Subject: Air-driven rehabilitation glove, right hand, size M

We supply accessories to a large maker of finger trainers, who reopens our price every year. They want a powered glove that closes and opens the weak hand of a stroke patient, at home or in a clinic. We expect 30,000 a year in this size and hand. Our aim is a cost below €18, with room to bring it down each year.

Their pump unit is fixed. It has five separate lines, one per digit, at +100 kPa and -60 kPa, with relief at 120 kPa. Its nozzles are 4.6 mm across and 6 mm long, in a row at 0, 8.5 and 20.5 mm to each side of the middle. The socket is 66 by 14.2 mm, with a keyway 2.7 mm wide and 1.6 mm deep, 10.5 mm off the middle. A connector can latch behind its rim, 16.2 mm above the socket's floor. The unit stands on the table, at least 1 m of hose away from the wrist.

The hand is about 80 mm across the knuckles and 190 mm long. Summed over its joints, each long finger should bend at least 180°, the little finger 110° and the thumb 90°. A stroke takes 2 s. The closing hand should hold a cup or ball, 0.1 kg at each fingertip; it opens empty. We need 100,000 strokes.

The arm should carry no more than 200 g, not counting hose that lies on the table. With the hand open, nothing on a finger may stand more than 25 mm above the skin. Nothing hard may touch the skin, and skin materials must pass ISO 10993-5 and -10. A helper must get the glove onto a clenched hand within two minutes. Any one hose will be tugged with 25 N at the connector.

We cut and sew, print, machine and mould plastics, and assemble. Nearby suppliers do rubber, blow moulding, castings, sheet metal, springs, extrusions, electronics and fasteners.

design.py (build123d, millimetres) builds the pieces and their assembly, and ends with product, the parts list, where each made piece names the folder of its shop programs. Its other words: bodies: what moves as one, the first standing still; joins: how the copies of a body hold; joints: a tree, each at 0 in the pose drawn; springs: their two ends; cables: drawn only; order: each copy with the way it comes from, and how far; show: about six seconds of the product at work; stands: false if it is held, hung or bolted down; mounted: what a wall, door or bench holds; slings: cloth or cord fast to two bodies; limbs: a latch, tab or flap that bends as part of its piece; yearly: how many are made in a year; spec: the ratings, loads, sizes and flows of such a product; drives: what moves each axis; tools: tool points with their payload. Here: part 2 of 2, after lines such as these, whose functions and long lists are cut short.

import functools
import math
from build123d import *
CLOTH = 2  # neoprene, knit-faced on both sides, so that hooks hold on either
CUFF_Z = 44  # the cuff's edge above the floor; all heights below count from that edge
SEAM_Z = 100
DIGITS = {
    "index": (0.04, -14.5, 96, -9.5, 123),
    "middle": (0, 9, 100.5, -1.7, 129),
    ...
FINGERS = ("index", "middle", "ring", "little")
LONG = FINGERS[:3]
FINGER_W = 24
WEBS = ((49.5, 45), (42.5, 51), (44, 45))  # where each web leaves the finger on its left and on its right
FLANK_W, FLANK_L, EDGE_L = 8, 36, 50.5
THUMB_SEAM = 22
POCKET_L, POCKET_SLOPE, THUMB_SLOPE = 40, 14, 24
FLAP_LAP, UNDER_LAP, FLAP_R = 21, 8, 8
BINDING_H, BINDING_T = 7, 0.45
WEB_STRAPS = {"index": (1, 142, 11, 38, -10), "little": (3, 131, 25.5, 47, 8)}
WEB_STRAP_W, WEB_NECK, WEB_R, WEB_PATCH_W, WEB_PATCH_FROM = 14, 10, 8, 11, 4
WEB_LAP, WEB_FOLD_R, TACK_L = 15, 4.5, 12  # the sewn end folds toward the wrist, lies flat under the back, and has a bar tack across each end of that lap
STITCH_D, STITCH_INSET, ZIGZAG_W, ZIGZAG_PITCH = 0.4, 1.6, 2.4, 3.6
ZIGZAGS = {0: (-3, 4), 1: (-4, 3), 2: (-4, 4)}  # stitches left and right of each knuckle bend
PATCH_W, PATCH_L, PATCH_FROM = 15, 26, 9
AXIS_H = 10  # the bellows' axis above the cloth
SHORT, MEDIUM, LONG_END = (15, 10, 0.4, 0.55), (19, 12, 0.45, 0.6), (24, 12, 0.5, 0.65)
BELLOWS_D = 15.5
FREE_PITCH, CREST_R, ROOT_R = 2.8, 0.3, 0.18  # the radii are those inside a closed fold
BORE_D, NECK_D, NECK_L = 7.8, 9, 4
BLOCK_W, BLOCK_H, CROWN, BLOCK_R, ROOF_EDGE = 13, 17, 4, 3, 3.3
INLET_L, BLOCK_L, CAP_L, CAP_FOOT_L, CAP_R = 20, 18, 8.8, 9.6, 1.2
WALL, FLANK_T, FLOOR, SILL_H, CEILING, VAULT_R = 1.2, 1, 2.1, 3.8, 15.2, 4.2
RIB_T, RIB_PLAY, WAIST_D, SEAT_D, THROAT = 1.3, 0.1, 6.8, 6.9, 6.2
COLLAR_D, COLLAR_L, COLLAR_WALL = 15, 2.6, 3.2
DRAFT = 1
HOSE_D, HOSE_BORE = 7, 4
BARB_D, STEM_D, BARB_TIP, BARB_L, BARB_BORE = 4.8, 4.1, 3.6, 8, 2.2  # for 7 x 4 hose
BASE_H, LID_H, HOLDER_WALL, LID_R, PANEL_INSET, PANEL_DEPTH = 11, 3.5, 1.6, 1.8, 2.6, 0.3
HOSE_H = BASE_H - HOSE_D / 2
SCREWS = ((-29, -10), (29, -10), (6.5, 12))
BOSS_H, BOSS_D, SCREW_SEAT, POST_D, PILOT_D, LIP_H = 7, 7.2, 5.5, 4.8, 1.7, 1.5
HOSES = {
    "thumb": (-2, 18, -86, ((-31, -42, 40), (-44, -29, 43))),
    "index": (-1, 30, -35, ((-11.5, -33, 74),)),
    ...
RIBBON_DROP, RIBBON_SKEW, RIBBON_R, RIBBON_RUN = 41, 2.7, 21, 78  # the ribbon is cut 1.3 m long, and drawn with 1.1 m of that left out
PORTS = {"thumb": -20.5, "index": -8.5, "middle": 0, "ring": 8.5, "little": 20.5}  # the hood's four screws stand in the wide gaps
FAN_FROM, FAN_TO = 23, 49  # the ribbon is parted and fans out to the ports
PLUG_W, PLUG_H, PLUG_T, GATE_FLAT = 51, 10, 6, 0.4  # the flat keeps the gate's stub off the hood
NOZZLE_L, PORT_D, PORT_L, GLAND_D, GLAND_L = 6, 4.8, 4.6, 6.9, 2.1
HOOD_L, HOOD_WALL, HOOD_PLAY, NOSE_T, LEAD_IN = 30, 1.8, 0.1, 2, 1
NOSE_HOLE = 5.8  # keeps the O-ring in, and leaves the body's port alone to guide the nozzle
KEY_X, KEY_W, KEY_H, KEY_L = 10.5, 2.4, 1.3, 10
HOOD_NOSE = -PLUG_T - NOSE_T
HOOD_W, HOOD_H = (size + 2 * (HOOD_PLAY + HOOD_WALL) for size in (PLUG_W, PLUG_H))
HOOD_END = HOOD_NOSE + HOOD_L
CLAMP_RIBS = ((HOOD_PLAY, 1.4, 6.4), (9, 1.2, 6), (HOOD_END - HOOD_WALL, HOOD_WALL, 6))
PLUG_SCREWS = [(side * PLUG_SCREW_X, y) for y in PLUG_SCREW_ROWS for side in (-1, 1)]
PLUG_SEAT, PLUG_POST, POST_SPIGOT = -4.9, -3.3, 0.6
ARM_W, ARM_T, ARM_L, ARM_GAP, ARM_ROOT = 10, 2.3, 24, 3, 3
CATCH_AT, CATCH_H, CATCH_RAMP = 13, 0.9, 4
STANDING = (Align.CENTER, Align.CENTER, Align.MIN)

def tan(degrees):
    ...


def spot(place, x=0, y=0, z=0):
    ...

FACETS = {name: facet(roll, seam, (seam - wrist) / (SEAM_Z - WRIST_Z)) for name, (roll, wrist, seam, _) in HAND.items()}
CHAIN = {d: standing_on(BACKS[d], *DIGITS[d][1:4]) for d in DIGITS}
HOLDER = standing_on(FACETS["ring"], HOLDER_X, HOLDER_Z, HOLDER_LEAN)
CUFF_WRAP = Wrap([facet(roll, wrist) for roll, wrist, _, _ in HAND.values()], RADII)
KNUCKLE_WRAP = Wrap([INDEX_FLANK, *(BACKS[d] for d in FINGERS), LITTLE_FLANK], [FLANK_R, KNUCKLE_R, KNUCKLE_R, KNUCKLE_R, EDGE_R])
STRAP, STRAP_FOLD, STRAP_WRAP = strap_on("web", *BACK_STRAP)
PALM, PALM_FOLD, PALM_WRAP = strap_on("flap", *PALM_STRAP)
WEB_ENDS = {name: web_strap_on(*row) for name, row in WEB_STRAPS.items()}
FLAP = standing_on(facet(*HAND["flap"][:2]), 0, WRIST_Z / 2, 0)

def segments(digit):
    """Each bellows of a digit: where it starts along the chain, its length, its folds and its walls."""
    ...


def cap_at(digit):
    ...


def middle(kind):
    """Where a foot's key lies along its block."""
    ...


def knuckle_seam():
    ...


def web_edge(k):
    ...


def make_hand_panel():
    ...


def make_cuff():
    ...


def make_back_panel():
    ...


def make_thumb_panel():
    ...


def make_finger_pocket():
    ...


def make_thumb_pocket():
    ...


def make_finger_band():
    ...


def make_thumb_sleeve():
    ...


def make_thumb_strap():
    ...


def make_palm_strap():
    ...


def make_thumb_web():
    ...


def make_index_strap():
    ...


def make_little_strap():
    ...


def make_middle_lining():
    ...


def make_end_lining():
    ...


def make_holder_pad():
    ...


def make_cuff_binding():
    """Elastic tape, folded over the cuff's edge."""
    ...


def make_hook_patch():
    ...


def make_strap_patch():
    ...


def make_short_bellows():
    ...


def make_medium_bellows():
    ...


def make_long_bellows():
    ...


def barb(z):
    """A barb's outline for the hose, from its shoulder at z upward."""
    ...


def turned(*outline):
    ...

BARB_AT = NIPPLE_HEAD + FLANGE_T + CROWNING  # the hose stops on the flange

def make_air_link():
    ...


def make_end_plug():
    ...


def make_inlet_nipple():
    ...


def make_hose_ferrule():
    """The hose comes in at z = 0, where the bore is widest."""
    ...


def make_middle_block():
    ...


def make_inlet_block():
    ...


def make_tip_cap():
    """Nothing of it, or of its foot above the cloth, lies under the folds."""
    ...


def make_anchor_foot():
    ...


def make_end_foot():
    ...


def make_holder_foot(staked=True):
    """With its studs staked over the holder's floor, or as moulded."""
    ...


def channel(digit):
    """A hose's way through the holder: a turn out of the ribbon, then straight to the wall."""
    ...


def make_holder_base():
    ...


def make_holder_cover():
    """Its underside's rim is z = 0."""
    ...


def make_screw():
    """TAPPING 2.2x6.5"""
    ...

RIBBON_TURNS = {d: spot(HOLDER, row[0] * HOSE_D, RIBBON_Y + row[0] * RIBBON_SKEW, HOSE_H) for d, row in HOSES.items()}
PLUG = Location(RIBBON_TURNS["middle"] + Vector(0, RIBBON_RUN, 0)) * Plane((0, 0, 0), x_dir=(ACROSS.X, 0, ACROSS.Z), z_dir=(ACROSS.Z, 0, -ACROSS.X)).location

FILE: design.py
def hose(digit):
    place, _, _, run = HOSES[digit]
    way = HOLDER * Pos(0, 0, HOSE_H) * channel(digit)
    port, parted, joined = spot(PLUG, PORTS[digit]), spot(PLUG, PORTS[digit], FAN_FROM), spot(PLUG, place * HOSE_D, FAN_TO)
    inlet = [spot(CHAIN[digit], 0, y, AXIS_H) for y in (-0.5, INLET_L - BARB_AT)]
    with BuildPart() as part:
        with BuildLine() as path:
            Line(port, parted)
            Spline(parted, joined, tangents=(parted - port, RIBBON_TURNS[digit] - joined))
            FilletPolyline(joined, RIBBON_TURNS[digit], way @ 0, radius=RIBBON_R)
            add(way)
            Spline(way @ 1, *run, inlet[0], tangents=(way % 1, inlet[1] - inlet[0]))
            Line(*inlet)
        with BuildSketch(Plane(port, z_dir=parted - port)):
            Circle(HOSE_D / 2)
            Circle(HOSE_BORE / 2, mode=Mode.SUBTRACT)
        sweep(path=path.wire())
    return part.part


def make_thumb_hose():
    return hose("thumb")


def make_index_hose():
    return hose("index")


def make_middle_hose():
    return hose("middle")


def make_ring_hose():
    return hose("ring")


def make_little_hose():
    return hose("little")


def on_ports(*outline):
    """An outline turned about each of the plug's five axes, which lie along Y."""
    return [Pos(x, 0, 0) * Rot(-90, 0, 0) * turned(*outline) for x in PORTS.values()]


def plug_bores():
    """Each port: the O-ring's gland, the nozzle's room and the way through the barb."""
    gland, port, bore, floor = GLAND_D / 2, PORT_D / 2, BARB_BORE / 2, GLAND_L - PLUG_T
    return on_ports((0, -PLUG_T), (gland + 0.2, -PLUG_T), (gland + 0.01, 0.3 - PLUG_T), (gland - 0.01, floor), (port + 0.02, floor), (port, PORT_L - PLUG_T),
                    (bore - 0.04, PORT_L - PLUG_T), (bore + 0.05, BARB_L), (0, BARB_L))


def make_plug_body():
    """Barbs toward +Y from y = 0, and the glands toward -Y, where the hood's nose closes them; cored out between the ports"""
    ports, beside = list(PORTS.values()), PORTS["ring"] / 2
    cores = sorted({x + beside for x in ports[:-1]} | {x - beside for x in ports[1:]})
    with BuildPart() as part:
        with BuildSketch(Plane.XZ):
            SlotOverall(PLUG_W, PLUG_H)
        extrude(amount=PLUG_T)
        chamfer(part.edges().group_by(Axis.Y)[0], 0.4)
        for side in (-1, 1):
            split(bisect_by=Plane((PLUG_W / 2 - GATE_FLAT, 0, 0), z_dir=(1, 0, side * tan(DRAFT))), keep=Keep.BOTTOM)
            split(bisect_by=Plane((0, 0, 0), z_dir=(0, 1, side * tan(DRAFT))), keep=Keep.BOTTOM)
            with Locations(*(Pos(x, -2.4, 0) * Rot(90 - side * 90, 0, 0) * Pos(0, 0, 0.7) for x in cores)):
                Cone(0.8, 1.3, PLUG_H / 2, align=STANDING, mode=Mode.SUBTRACT)
        add(on_ports((0, -0.5), (STEM_D / 2, -0.5), *barb(0)[1:], (0, BARB_L)))
        add(plug_bores(), mode=Mode.SUBTRACT)
    return part.part


def latch_arms():
    inner, root = HOOD_W / 2 + ARM_GAP, HOOD_NOSE + ARM_ROOT
    outer, catch, end, wall = inner + ARM_T, root + CATCH_AT, root + ARM_L, HOOD_W / 2 - 2 * HOOD_WALL
    with BuildPart() as arms:
        with BuildSketch() as side:
            Polygon((wall, HOOD_NOSE), (outer - 1.5 * LEAD_IN, HOOD_NOSE), (outer, HOOD_NOSE + 2 * LEAD_IN), (outer, catch - CATCH_RAMP), (outer + CATCH_H, catch - 0.5),
                    (outer + CATCH_H, catch), (outer, catch), (outer, end), (inner, end), (inner, root), (wall, root), align=None)
            fillet(side.vertices().sort_by_distance((inner, root, 0))[0], 1.2)
            mirror(about=Plane.YZ)
        extrude(amount=ARM_W / 2, taper=DRAFT / 2, both=True)
        with BuildSketch(Plane.YZ):
            with Locations((HOOD_NOSE, 0)):
                Polygon((0, LEAD_IN - ARM_W / 2), (ARM_W, -1.5 * ARM_W + LEAD_IN), (2 * ARM_L, 0), (ARM_W, 1.5 * ARM_W - LEAD_IN), (0, ARM_W / 2 - LEAD_IN), align=None)
        extrude(amount=HOOD_W, both=True, mode=Mode.INTERSECT)
    return arms.part


def hood_rooms():
    """The body's room behind the nose, and one between each two ribs; each narrows away from the seam at z = 0."""
    starts = [-PLUG_T, *(y + thick for y, thick, _ in CLAMP_RIBS)]
    high, lean = PLUG_H, PLUG_H * tan(DRAFT / 2)
    with BuildPart() as rooms:
        with BuildSketch(Plane.XZ.offset(-HOOD_NOSE)):
            SlotOverall(PLUG_W + HOOD_PLAY, PLUG_H + HOOD_PLAY)
        extrude(amount=-HOOD_L)
        with BuildSketch(Plane.YZ):
            for start, (end, *_) in zip(starts, CLAMP_RIBS):
                Polygon((start - lean / 2, 0), (start + lean / 2, -high), (end - lean, -high), (end, 0), (end - lean, high), (start + lean / 2, high), align=None)
        extrude(amount=HOOD_W, both=True, mode=Mode.INTERSECT)
    return rooms.part


def hood_holes():
    """For each line, the nozzle's way through the nose and the hose's through the ribs, with a bell mouth at the rear."""
    r, (first, *_, last) = NOSE_HOLE / 2, (hole / 2 for *_, hole in CLAMP_RIBS)
    return on_ports((0, HOOD_NOSE), (r + LEAD_IN / 2, HOOD_NOSE), (r, HOOD_NOSE + LEAD_IN), (r, -PLUG_T / 2), (first, -PLUG_T / 2), (first, BARB_L / 2), (last, BARB_L / 2),
                    (last, HOOD_END - LEAD_IN / 2), (last + LEAD_IN / 2, HOOD_END), (0, HOOD_END))


def plug_shell(keep):
    """One half of the plug's housing, with its half of each latch arm."""
    with BuildPart() as part:
        with BuildSketch(Plane.XZ.offset(-HOOD_NOSE)):
            SlotOverall(HOOD_W, HOOD_H)
        extrude(amount=-HOOD_L)
        chamfer(part.edges().group_by(Axis.Y)[0], LEAD_IN)
        fillet(part.edges().group_by(Axis.Y)[-1], 0.8)
        add(latch_arms())
        add([hood_rooms(), *hood_holes()], mode=Mode.SUBTRACT)
        split(bisect_by=Plane.XY, keep=keep)
        for y, way in ((HOOD_NOSE, -1), (HOOD_END, 1)):
            split(bisect_by=Plane((0, y - way * 0.01, 0), z_dir=(0, way, tan(DRAFT / 2) * (1 if keep == Keep.TOP else -1))), keep=Keep.BOTTOM)
    return part.part


def make_plug_hood():
    """The half with the key and the screw posts. Nose, key, arms and holes all have a lead-in"""
    with BuildPart() as part:
        with BuildSketch(Plane.XY.offset(HOOD_H / 2)):
            with Locations((KEY_X, HOOD_NOSE + LEAD_IN)):
                half = KEY_W / 2
                Polygon((0.85 - half, 0), (half - 0.85, 0), (half, 2), (half, KEY_L), (-half, KEY_L), (-half, 2), align=None)
        extrude(amount=KEY_H, taper=DRAFT)
        with BuildSketch(Plane.YZ):
            with Locations((HOOD_NOSE + LEAD_IN, HOOD_H / 2)):
                Polygon((0, 0), (3 * KEY_H, 2 * KEY_H), (0, 2 * KEY_H), align=None)
        extrude(amount=HOOD_W, mode=Mode.SUBTRACT)
        add(plug_shell(Keep.TOP))
        r, pilot, roof = POST_D / 2, PILOT_D / 2, HOOD_H / 2 - HOOD_WALL
        with Locations(*PLUG_SCREWS):
            add(turned((0, PLUG_POST), (r - 0.45, PLUG_POST), (r - 0.15, PLUG_POST + 0.3), (r, roof), (0, roof)))
            add(turned((0, PLUG_POST), (pilot + 0.3, PLUG_POST), (pilot + 0.02, PLUG_POST + 0.4), (pilot - 0.05, roof - 1), (0, roof - 1)), mode=Mode.SUBTRACT)
    return part.part


def cover_seats():
    """The room for each screw's head and shank."""
    return [Pos(x, y, 0) * turned((0, -HOOD_H / 2), (2.35, -HOOD_H / 2), (2.3, PLUG_SEAT), (1.27, PLUG_SEAT), (1.25, PLUG_POST), (0, PLUG_POST)) for x, y in PLUG_SCREWS]


def make_plug_cover():
    """The other half: its bosses take the ends of the hood's posts. It unscrews, so that a hose can be refitted"""
    r, boss, floor, top = POST_D / 2, BOSS_D / 2, HOOD_WALL - HOOD_H / 2, PLUG_POST + POST_SPIGOT
    with BuildPart() as part:
        add(plug_shell(Keep.BOTTOM))
        # the front bosses are joined to the ribs on both sides
        with BuildSketch(Plane.XY.offset(floor)):
            with Locations(*PLUG_SCREWS[:2]):
                Rectangle(POST_D, BOSS_D + WALL)
                Circle((r + boss) / 2, mode=Mode.SUBTRACT)
        extrude(amount=top - floor, taper=DRAFT)
        with Locations(*PLUG_SCREWS):
            add(turned((0, floor), (boss, floor), (boss - 0.05, top), (r + 0.1, top), (r - 0.07, top - 0.2), (r - 0.08, PLUG_POST), (0, PLUG_POST)))
        add(cover_seats(), mode=Mode.SUBTRACT)
    return part.part


def make_o_ring():
    """ORING 4x1.5"""
    with BuildPart() as part:
        Torus(2.75, 0.75)
    return part.part


# ---------------------------------------------------------------- assembly
UP = Pos(0, 0, CUFF_Z)


def along(digit, y, z=0):
    return UP * CHAIN[digit] * Pos(0, y, z)


def on_axis(digit, y, way=1):
    return along(digit, y, AXIS_H) * Rot(-90 * way, 0, 0)


BLOCKS = [(d, start + length) for d in DIGITS for start, length, *_ in segments(d)[:-1]]
SHORTS = [(d, start) for d in DIGITS for start, *_ in segments(d)[:-1]]
ANCHOR_FEET = [along(d, y + middle("block")) for d, y in BLOCKS]
END_FEET = [*(along(d, middle("inlet")) for d in DIGITS), *(along(d, cap_at(d) + middle("cap")) for d in DIGITS)]
# The linings meet under the middle blocks; an end lining runs from there to the wrist or to the fingertip.
FIRST_BLOCK = INLET_L + SHORT[0] + BLOCK_L / 2
END_LININGS = [*(along(d, FIRST_BLOCK, -CLOTH) * Rot(0, 0, 180) for d in DIGITS), *(along(d, segments(d)[-1][0] - BLOCK_L / 2, -CLOTH) for d in DIGITS)]

if __name__ == "__main__":
    inlet, block, cap = make_inlet_block(), make_middle_block(), make_tip_cap()
    anchor_foot, end_foot, strap_patch = make_anchor_foot(), make_end_foot(), make_strap_patch()
    middle_lining, end_lining = make_middle_lining(), make_end_lining()
    short, medium, long = make_short_bellows(), make_medium_bellows(), make_long_bellows()
    nipple, link, end_plug = make_inlet_nipple(), make_air_link(), make_end_plug()
    finger_pocket, band, patch = make_finger_pocket(), make_finger_band(), make_hook_patch()
    screw, o_ring, ferrule = make_screw(), make_o_ring(), make_hose_ferrule()
    assembly = Compound(children=[
        UP * make_hand_panel(),  # Hand panel-1
        UP * make_cuff(),  # Cuff-1
        UP * make_cuff_binding(),  # Cuff binding-1
        UP * make_back_panel(),  # Back panel-1
        along("thumb", 0) * make_thumb_panel(),  # Thumb panel-1
        *[along(d, DIGITS[d][4] - FINGER_W / 2, -CLOTH) * finger_pocket for d in FINGERS],  # Finger pocket
        *[along(d, DIGITS[d][4] - POCKET_L, -CLOTH) * band for d in FINGERS],  # Finger band
        along("thumb", DIGITS["thumb"][4] - FINGER_W / 2, -CLOTH) * make_thumb_pocket(),  # Thumb pocket-1
        along("thumb", DIGITS["thumb"][4] - POCKET_L, -CLOTH) * make_thumb_sleeve(),  # Thumb sleeve-1
        UP * make_thumb_strap(),  # Thumb strap-1
        UP * STRAP * Pos(0, PATCH_FROM + PATCH_L / 2, -CLOTH) * patch,  # Hook patch-1
        UP * FLAP * Pos(-FLAP_LAP + PATCH_L / 2 + 2, 0, -CLOTH) * Rot(0, 0, 90) * patch,  # Hook patch-2
        UP * make_palm_strap(),  # Palm strap-1
        UP * PALM * Pos(0, PATCH_FROM + PATCH_L / 2, -CLOTH) * patch,  # Hook patch-3
        UP * make_thumb_web(),  # Thumb web-1
        UP * make_index_strap(),  # Index strap-1
        UP * make_little_strap(),  # Little strap-1
        *[UP * end * Pos(0, WEB_PATCH_FROM + PATCH_L / 2, -CLOTH) * strap_patch for end, *_ in WEB_ENDS.values()],  # Strap patch
        *[along(d, 0) * inlet for d in DIGITS],  # Inlet block
        *[along(d, y) * block for d, y in BLOCKS],  # Middle block
        *[along(d, cap_at(d)) * cap for d in DIGITS],  # Tip cap
        *[place * anchor_foot for place in ANCHOR_FEET],  # Anchor foot
        *[place * end_foot for place in END_FEET],  # End foot
        *[place * end_lining for place in END_LININGS],  # End lining
        *[along(d, FIRST_BLOCK, -CLOTH) * middle_lining for d in LONG],  # Middle lining
        *[on_axis(d, y) * short for d, y in SHORTS],  # Short bellows
        *[on_axis(d, segments(d)[-1][0]) * long for d in LONG],  # Long bellows
        *[on_axis(d, segments(d)[-1][0]) * medium for d in DIGITS if d not in LONG],  # Medium bellows
        *[on_axis(d, INLET_L, -1) * nipple for d in DIGITS],  # Inlet nipple
        *[on_axis(d, COLLAR_WALL + RIB_PLAY) * ferrule for d in DIGITS],  # Hose ferrule
        *[on_axis(d, y) * link for d, y in BLOCKS],  # Air link
        *[on_axis(d, cap_at(d)) * end_plug for d in DIGITS],  # End plug
        UP * HOLDER * make_holder_foot(),  # Holder foot-1
        UP * HOLDER * Pos(0, 0, -CLOTH) * make_holder_pad(),  # Holder pad-1
        UP * HOLDER * make_holder_base(),  # Holder base-1
        UP * HOLDER * Pos(0, 0, BASE_H) * make_holder_cover(),  # Holder cover-1
        *[UP * HOLDER * Pos(x, y, SCREW_SEAT) * Rot(180, 0, 0) * screw for x, y in SCREWS],  # Holder screw
        UP * make_index_hose(),  # Index hose-1
        UP * make_middle_hose(),  # Middle hose-1
        UP * make_ring_hose(),  # Ring hose-1
        UP * make_little_hose(),  # Little hose-1
        UP * make_thumb_hose(),  # Thumb hose-1
        UP * PLUG * make_plug_body(),  # Plug body-1
        UP * PLUG * make_plug_hood(),  # Plug hood-1
        UP * PLUG * make_plug_cover(),  # Plug cover-1
        *[UP * PLUG * Pos(x, y, PLUG_SEAT) * Rot(180, 0, 0) * screw for x, y in PLUG_SCREWS],  # Plug screw
        *[UP * PLUG * Pos(x, GLAND_L / 2 - PLUG_T, 0) * Rot(90, 0, 0) * o_ring for x in PORTS.values()],  # O-ring
    ])


def made(name, material, finish, **more):
    return {name: {"folder": name.lower().replace(" ", "_"), "material": material, "finish": finish, **more}}


ORANGE, BLACK_CLOTH, BLACK = "#f58a2a fabric", "#111111 fabric", "#1a1a1c plastic"
PIECES = {}
# The cloth is knit-faced neoprene, butt-sewn without allowances, and the patches are nylon hook tape: all listed as fabric
for name in ("Hand panel", "Cuff", "Hook patch", "Strap patch", "Holder pad"):
    PIECES |= made(name, "fabric", BLACK_CLOTH)
for name in ("Middle lining", "End lining"):
    PIECES |= made(name, "fabric", BLACK_CLOTH, flexible=True)
for name in ("Back panel", "Thumb panel"):
    PIECES |= made(name, "fabric", ORANGE, flexible=True)
for name in ("Finger pocket", "Finger band", "Thumb pocket", "Thumb sleeve", "Thumb strap", "Thumb web", "Palm strap", "Index strap", "Little strap"):
    PIECES |= made(name, "fabric", ORANGE)
PIECES |= made("Holder foot", "ABS", BLACK, set=True)
for name in ("Inlet block", "Middle block", "Tip cap", "Anchor foot", "End foot", "Inlet nipple", "Hose ferrule", "Air link", "End plug", "Holder base", "Holder cover", "Plug body", "Plug hood", "Plug cover"):
    PIECES |= made(name, "ABS", BLACK)
# The bellows come from a blow moulder, in TPU of 95 Shore A; their necks are bonded with polyurethane adhesive
for name, (_, folds, crest_wall, root_wall) in (("Short", SHORT), ("Medium", MEDIUM), ("Long", LONG_END)):
    PIECES[f"{name} bellows"] = {"bought": f"blow-moulded TPU bellows {BELLOWS_D} x {BORE_D}, {folds} folds, {folds * FREE_PITCH:.0f} long when free, wall {crest_wall} to {root_wall}",
                                 "material": "TPU", "finish": "#343436 plastic", "flexible": True}
for d in DIGITS:
    PIECES[f"{d.title()} hose"] = {"bought": "silicone ribbon hose 5 x (7 x 4), 1.3 m, parted at both ends", "material": "silicone", "finish": "#9aa1a6 rubber", "flexible": True, "tube": HOSE_D}
PIECES["Cuff binding"] = {"bought": "elastic binding tape 18 mm", "material": "fabric", "finish": "#1c1c1c fabric"}
PIECES |= {name: {"bought": "TAPPING 2.2x6.5"} for name in ("Holder screw", "Plug screw")}
PIECES["O-ring"] = {"bought": "ORING 4x1.5"}

RANGES = {"index": (60, 70, 70), "middle": (60, 70, 70), "ring": (60, 70, 70), "little": (60, 70), "thumb": (45, 60)}
# The wearer's knuckles lie nearly in line and guide the digits, though the chains roll with the arch of the hand: each axis is turned back by this much
SKEW = {"index": 22, "middle": 1, "ring": -13, "little": -33, "thumb": 20}
# Each hinge lies in the middle of the cloth. On a hand the knit also stretches and slides over the knuckles
PIVOT_H = -CLOTH / 2
BAR, PEAK_BAR, STROKE_S = 1, 1.2, 2
TORQUE = math.pi / 40 * ((BELLOWS_D + BORE_D) / 2) ** 2 * (AXIS_H - PIVOT_H) / 1000
LANES = (-60, -7.3, 22, 47.6, 90)  # each finger's part of the back lies between two of these x
STRETCH_FROM = 3  # a finger's first stretch begins at the knuckle, and each other under a block, this far before its bellows


def stretch(digit, link, start, angle):
    """The stretch of a back panel that one bellows bends. It is no piece of its own: the cloth runs on unbroken into the next."""
    root = along(digit, start, PIVOT_H)
    if digit in FINGERS:
        k = FINGERS.index(digit)
        panel, box = "Back panel-1", [[LANES[k], -SEAM_Z, root.position.Z - CUFF_Z], [LANES[k + 1], SEAM_Z, 3 * SEAM_Z]]
    else:
        panel, box = "Thumb panel-1", [[-FINGER_W, start - STRETCH_FROM, -2 * CLOTH], [FINGER_W, SEAM_Z, CLOTH]]
    return {"name": f"cloth of {link}", "of": panel, "box": box, "at": root.position, "axis": -Plane(root).x_dir, "range": [0, angle]}


bodies, joints, limbs, joins, slings, springs, drives, tools, flows = {"hand": []}, [], [], [], [], [], [], [], []
lining_steps, loops, snapping, strings, hosing = [], [], [], [], []
for n, digit in enumerate(DIGITS, 1):
    name, rows, frame = digit.title(), segments(digit), Plane(along(digit, 0))
    torque = TORQUE * math.cos(math.radians(SKEW[digit]))
    own = [k for k, (d, _) in enumerate(BLOCKS, 1) if d == digit]
    blocks = [f"Inlet block-{n}", *(f"Middle block-{k}" for k in own), f"Tip cap-{n}"]
    feet = [f"End foot-{n}", *(f"Anchor foot-{k}" for k in own), f"End foot-{len(DIGITS) + n}"]
    linings = [f"End lining-{n}", *([f"Middle lining-{n}"] if digit in LONG else []), f"End lining-{len(DIGITS) + n}"]
    fittings = [f"Inlet nipple-{n}", *(f"Air link-{k}" for k in own), f"End plug-{n}"]
    tubes = [*(f"Short bellows-{k}" for k in own), f"Long bellows-{n}" if digit in LONG else f"Medium bellows-{n - len(LONG)}"]
    panel, tip, loop = ("Back panel-1", f"Finger pocket-{n}", f"Finger band-{n}") if digit in FINGERS else ("Thumb panel-1", "Thumb pocket-1", "Thumb sleeve-1")
    links = ["hand", *(f"{digit} {part}" for part in (("base", "middle", "end") if digit in LONG else ("base", "end")))]
    joins += [[a, b, "snap"] for ones in (feet, fittings) for a, b in zip(ones, blocks)]
    joins.append([f"{name} hose-1", fittings[0], "press"])  # stretched over a barb
    joins.append([f"{name} hose-1", f"Hose ferrule-{n}", "press"])
    joins.append([feet[0], panel, "glue"])  # so are the other feet and the linings, which move with the links
    for k, (start, length, *_) in enumerate(rows):
        bodies[links[k + 1]] = [blocks[k + 1], feet[k + 1], fittings[k + 1], linings[k]]
        bodies[links[k]].append(tubes[k])
        hinge = frame.location * Pos(0, start + length / 2, PIVOT_H) * Rot(0, SKEW[digit], 0)
        joints.append({"name": links[k + 1], "type": "hinge", "on": links[k], "moves": links[k + 1], "at": hinge.position,
                       "axis": -Plane(hinge).x_dir, "range": [0, RANGES[digit][k]], "flexes": linings[k]})
        drives.append({"joint": links[k + 1], "by": [tubes[k], linings[k]], "rated": round(BAR * torque, 3), "peak": round(PEAK_BAR * torque, 3), "speed": RANGES[digit][k] / STROKE_S})
        springs.append({"copy": tubes[k], "from": [links[k], spot(frame.location, 0, start, AXIS_H)], "to": [links[k + 1], spot(frame.location, 0, start + length, AXIS_H)]})
        joins.append([tubes[k], fittings[k], "glue"])
        joins += [[foot, linings[k], "glue"] for foot in feet[k:k + 2]]
        cloth = panel
        if k or digit in FINGERS:
            limbs.insert(0, stretch(digit, links[k + 1], start - STRETCH_FROM if k else start + length / 2, RANGES[digit][k]))
            cloth = limbs[0]["name"]
        slings += [[copy, links[k], links[k + 1]] for copy in (cloth, linings[k])]
    limbs[0]["with"] = [tip]
    bodies[links[-2]].append(loop)
    slings.append([tip, links[-2], links[-1]])
    joins += [[tip, panel, "sew"], [tip, linings[-1], "sew"], [loop, linings[-2], "sew"], [tip, loop, "sew"]]
    tools.append({"on": blocks[-1], "at": spot(frame.location, 0, cap_at(digit) + CAP_L, -CLOTH), "payload_kg": 0.1})
    flows.append({"of": "air", "bar": BAR, "in": spot(UP * PLUG, PORTS[digit], HOOD_NOSE + NOZZLE_L), "out": spot(frame.location, 0, cap_at(digit) - 3, AXIS_H), "bore": 2})
    string = [fittings[0], *(copy for pair in zip(tubes, fittings[1:]) for copy in pair)]
    lining_steps += [{"put": copies, "from": -frame.z_dir, "travel": 8} for copies in (feet, linings[::2], linings[1::2])]
    loops += [{"put": [copy], "from": -frame.z_dir, "travel": 30} for copy in (loop, tip)]
    snapping.append({"put": blocks, "from": frame.z_dir, "travel": 30})
    strings += [{"group": f"{digit} string", "steps": [{"put": string[:1]}, *({"put": [copy], "from": frame.y_dir, "travel": 10} for copy in string[1:]),
                                                       {"put": [f"Hose ferrule-{n}"], "from": -frame.y_dir, "travel": 10}]},
                {"put": [f"@{digit} string"], "path": [frame.x_dir * (BLOCK_W + NECK_D + 1) / 2, frame.z_dir * 25]}]
    hosing.append({"put": [f"{name} hose-1"], "from": -frame.y_dir, "travel": INLET_L - BARB_AT + 1})
slings.append(["Thumb sleeve-1", "hand", "thumb base"])

for n, (name, held) in enumerate(zip(WEB_STRAPS, ("middle", "ring")), 1):
    strap, hook, out = f"{name.title()} strap-1", f"Strap patch-{n}", FACETS["palm"].z_dir
    joins += [[strap, hook, "sew"], *([strap, f"cloth of {finger} base", "sew"] for finger in (name, held))]  # one lap, under the back between these two fingers
    joins.append([strap, f"End lining-{FINGERS.index(held) + 1}", "sew"])  # the tacks catch its edge
    joins.append([hook, "Hand panel-1", "sew"])
    slings.append([strap, "hand", f"{held} base"])
    loops += [{"put": [copy], "from": out, "travel": 30} for copy in (hook, strap)]

HOSE_COPIES, OUT = [f"{d.title()} hose-1" for d in DIGITS], Plane(HOLDER).z_dir
joins += [
    ["Hand panel-1", "Back panel-1", "sew"], ["Hand panel-1", "Thumb panel-1", "sew"], ["Thumb sleeve-1", "Thumb panel-1", "sew"],
    ["Hand panel-1", "Cuff-1", "sew"], ["Hand panel-1", "Thumb sleeve-1", "sew"], ["Thumb strap-1", "Hook patch-1", "sew"], ["Thumb strap-1", "Thumb sleeve-1", "sew"],
    ["Cuff-1", "Hook patch-2", "sew"],  # sewn to the cuff's under end, and hooked into its flap; the other patches are sewn to the hand panel, and hooked into their straps
    ["Cuff-1", "Cuff binding-1", "sew"], ["Palm strap-1", "Hook patch-3", "sew"], ["Palm strap-1", "Thumb sleeve-1", "sew"], ["Thumb web-1", "Thumb strap-1", "sew"],
    ["Hook patch-1", "Hand panel-1", "sew"], ["Hook patch-3", "Hand panel-1", "sew"],
    ["Holder foot-1", "Holder base-1", "stake"], ["Holder base-1", "Hand panel-1", "glue"],  # clamped and bonded, which spreads a tug on the ribbon over the cloth
    ["Holder pad-1", "Holder foot-1", "glue"],
    *([copy, "Plug body-1", "press"] for copy in HOSE_COPIES),  # stretched over barbs
]


def stitch(finish, *points):
    return {"d": STITCH_D, "finish": finish, "through": [[body, spot(place, x, y, STITCH_D / 2 + 0.05), spot(place, *way) - spot(place)] for body, place, x, y, way in points]}


def edge_start(digit, side):
    """Where the stitch on one edge of a digit begins: at its web, or beside its first block."""
    web = FINGERS.index(digit) - (side < 0) if digit in FINGERS else -1
    return WEBS[web][side < 0] if 0 <= web < len(WEBS) else FLANK_L


def edge_stitch(digit, side):
    """Up one edge of a digit and round its tip to the middle."""
    r, place, nose = FINGER_W / 2 - STITCH_INSET, along(digit, 0), DIGITS[digit][4] - FINGER_W / 2
    links = [j["name"] for j in joints if j["name"].startswith(digit)]
    rows = [(link, y) for link, (start, length, *_) in zip(links[:-1], segments(digit)) for y in (start + length + 2, start + length + BLOCK_L)] + [(links[-1], min(nose, cap_at(digit)))]
    rows[0] = (links[0], edge_start(digit, side))
    x = 0 if nose + r > cap_at(digit) + CAP_FOOT_L + 2 else BLOCK_W / 2 + STITCH_D
    y = math.sqrt(r * r - x * x)
    return stitch(THREAD, *((link, place, side * r, at, (0, 1)) for link, at in rows), (links[-1], place, side * x, nose + y, (-side * y / r, x / r)))


def web_stitch(k):
    """Round the web between two fingers, from one edge's stitch to the other's."""
    r, (left, right), (a, b) = FINGER_W / 2 - STITCH_INSET, FINGERS[k:k + 2], WEBS[k]
    edge = web_edge(k)
    bottom = KNUCKLE_WRAP.placed(edge @ 0.5 + (edge % 0.5).cross(Vector(0, 0, STITCH_INSET)), CLOTH / 2 + STITCH_D / 2 + 0.05)
    thread = stitch(THREAD, (f"{left} base", along(left, 0), r, a, (0, -1)), (f"{right} base", along(right, 0), -r, b, (0, 1)))
    thread["through"].insert(1, [f"{left} base", spot(UP, *bottom), KNUCKLE_WRAP.placed(edge @ 0.52) - KNUCKLE_WRAP.placed(edge @ 0.48)])
    return thread


def bar_tack(lap, y):
    """Across a web strap's lap, through it and the back."""
    return stitch(THREAD, *(("hand", UP * lap, side * TACK_L / 2, y, (1, 0)) for side in (-1, 1))) | {"d": 2 * STITCH_D}


def zigzag(k):
    """Across the butt seam between the orange and the black cloth, from one inlet block to the next."""
    wrap, corner, after = KNUCKLE_WRAP, knuckle_seam()[k], knuckle_seam()[k + 1]
    ways = [(knuckle_seam()[k - 1] - corner if k else corner - after).normalized(), (after - corner).normalized()]
    steps = [corner + ways[n > 0] * abs(n) * ZIGZAG_PITCH / 2 + ways[1].cross(Vector(0, 0, 1)) * ZIGZAG_W / 2 * (-1) ** n for n in range(*ZIGZAGS[k])]
    points = [spot(UP, *wrap.placed(p, CLOTH / 2 + STITCH_D)) for p in steps]
    return {"d": STITCH_D, "finish": ORANGE, "through": [["hand", p, points[-1] - points[0]] for p in points]}


def thumb_zigzag(side):
    """Across the seam at the root of the thumb, beside its chain."""
    xs = [side * (FINGER_W / 2 - n * ZIGZAG_PITCH / 2) for n in range(4)]
    return stitch(ORANGE, *(("hand", along("thumb", THUMB_SEAM), x, ZIGZAG_W / 2 * (-1) ** n, (-side, 0)) for n, x in enumerate(xs)))


def binding_stitch():
    """Round the cuff, along the binding's edge."""
    wrap, lift = CUFF_WRAP, CLOTH / 2 + BINDING_T + STITCH_D / 2 + 0.05
    at = lambda k, share: spot(UP, *wrap.placed(wrap.level(k, share, BINDING_H - STITCH_INSET), lift))
    return {"d": STITCH_D, "finish": "#333333 fabric", "through": [["hand", at(k, s), at(k, s + 0.01) - at(k, s)] for k in range(len(wrap.bends) - 1) for s in (0.05, 0.94)]}


THREAD = "#b8500f fabric"
stitches = [*(zigzag(k) for k in ZIGZAGS), *(thumb_zigzag(side) for side in (-1, 1)), *(edge_stitch(d, side) for d in DIGITS for side in (-1, 1)), *(web_stitch(k) for k in range(len(WEBS))),
            binding_stitch(),  # the hook patches' own stitches lie hidden under the straps
            *(bar_tack(lap, y) for _, _, lap, _ in WEB_ENDS.values() for y in (STITCH_INSET, WEB_LAP - 2 * STITCH_INSET))]


def pose(share, digits=DIGITS):
    return {j["name"]: share * j["range"][1] for j in joints if j["name"].split()[0] in digits}


product = {
    "name": "Pneumatic hand rehabilitation glove",
    "yearly": 30000,
    "pieces": PIECES,
    "bodies": bodies,
    "joints": joints,
    "limbs": limbs,
    "joins": joins,
    "slings": slings,
    "springs": springs,
    "drives": drives,
    "tools": tools,
    "stands": False,
    "mounted": ["Cuff-1"],  # worn: the wrist holds the cuff, and the fingers fill the pockets

    # All seams are sewn before a block goes on. Each block is pressed straight down onto its foot, over a flat bar in the finger, until both legs catch.
    # A ferrule hangs on each barb as its string goes in, and slides along the collar into its nest. The hose is wetted, pushed through collar and ferrule while its other end is free, and then laid in the holder.
    "order": [
        {"put": ["Hand panel-1"]},
        {"put": ["Cuff-1"], "from": [0, 0, -1], "travel": 30},
        {"put": ["Hook patch-2"], "from": [0, 0, -1], "travel": 30},
        {"put": ["Cuff binding-1"], "from": [0, 0, -1], "travel": 30},
        *({"put": [copy], "from": Plane(CHAIN[digit]).z_dir, "travel": 30} for copy, digit in (("Back panel-1", "middle"), ("Thumb panel-1", "thumb"))),
        *lining_steps,
        *({"put": [copy], "from": -OUT, "travel": 8} for copy in ("Holder foot-1", "Holder pad-1")),
        *loops,
        *({"put": [copy], "from": Plane(PALM).z_dir, "travel": 30} for copy in ("Hook patch-3", "Palm strap-1")),
        *({"put": [copy], "from": Plane(STRAP).z_dir, "travel": 30} for copy in ("Hook patch-1", "Thumb strap-1", "Thumb web-1")),
        *snapping,
        {"put": ["Holder base-1"], "from": OUT, "travel": 20},
        *strings,
        *hosing,
        {"put": ["Holder cover-1"], "from": OUT, "travel": 20},
        {"put": [f"Holder screw-{k + 1}" for k in range(len(SCREWS))], "from": -OUT, "travel": 14},
        {"put": ["Plug body-1"], "from": [0, 1, 0], "travel": 20},
        {"put": [f"O-ring-{k + 1}" for k in range(len(PORTS))], "from": [0, 1, 0], "travel": 20},
        {"put": ["Plug hood-1"], "from": Plane(PLUG).z_dir, "travel": 12},
        {"put": ["Plug cover-1"], "from": -Plane(PLUG).z_dir, "travel": 12},
        {"put": [f"Plug screw-{k + 1}" for k in range(len(PLUG_SCREWS))], "from": -Plane(PLUG).z_dir, "travel": 12},
    ],
    "show": [{"move": pose(1, FINGERS) | pose(0.4, ["thumb"]), "seconds": STROKE_S}, {"move": pose(0), "seconds": STROKE_S}, {"move": pose(0.75, ["thumb"]) | pose(0.45, ["index"]), "seconds": 1.5}, {"move": pose(0), "seconds": 1.5}],
    # Supply: air alone, +100 and -60 kPa, from the pump unit in its own case; the glove has no motor, brake, encoder, sensor or wire.
    # Ports 1 to 5 of the keyed plug feed thumb, index, middle, ring and little finger, each through its own hose and nipple.
    "cables": stitches,
    "spec": {"grams": 165, "flows": flows, "loads": [{"in": f"{size} bellows-1", "bar": PEAK_BAR} for size in ("Short", "Medium", "Long")]},
}
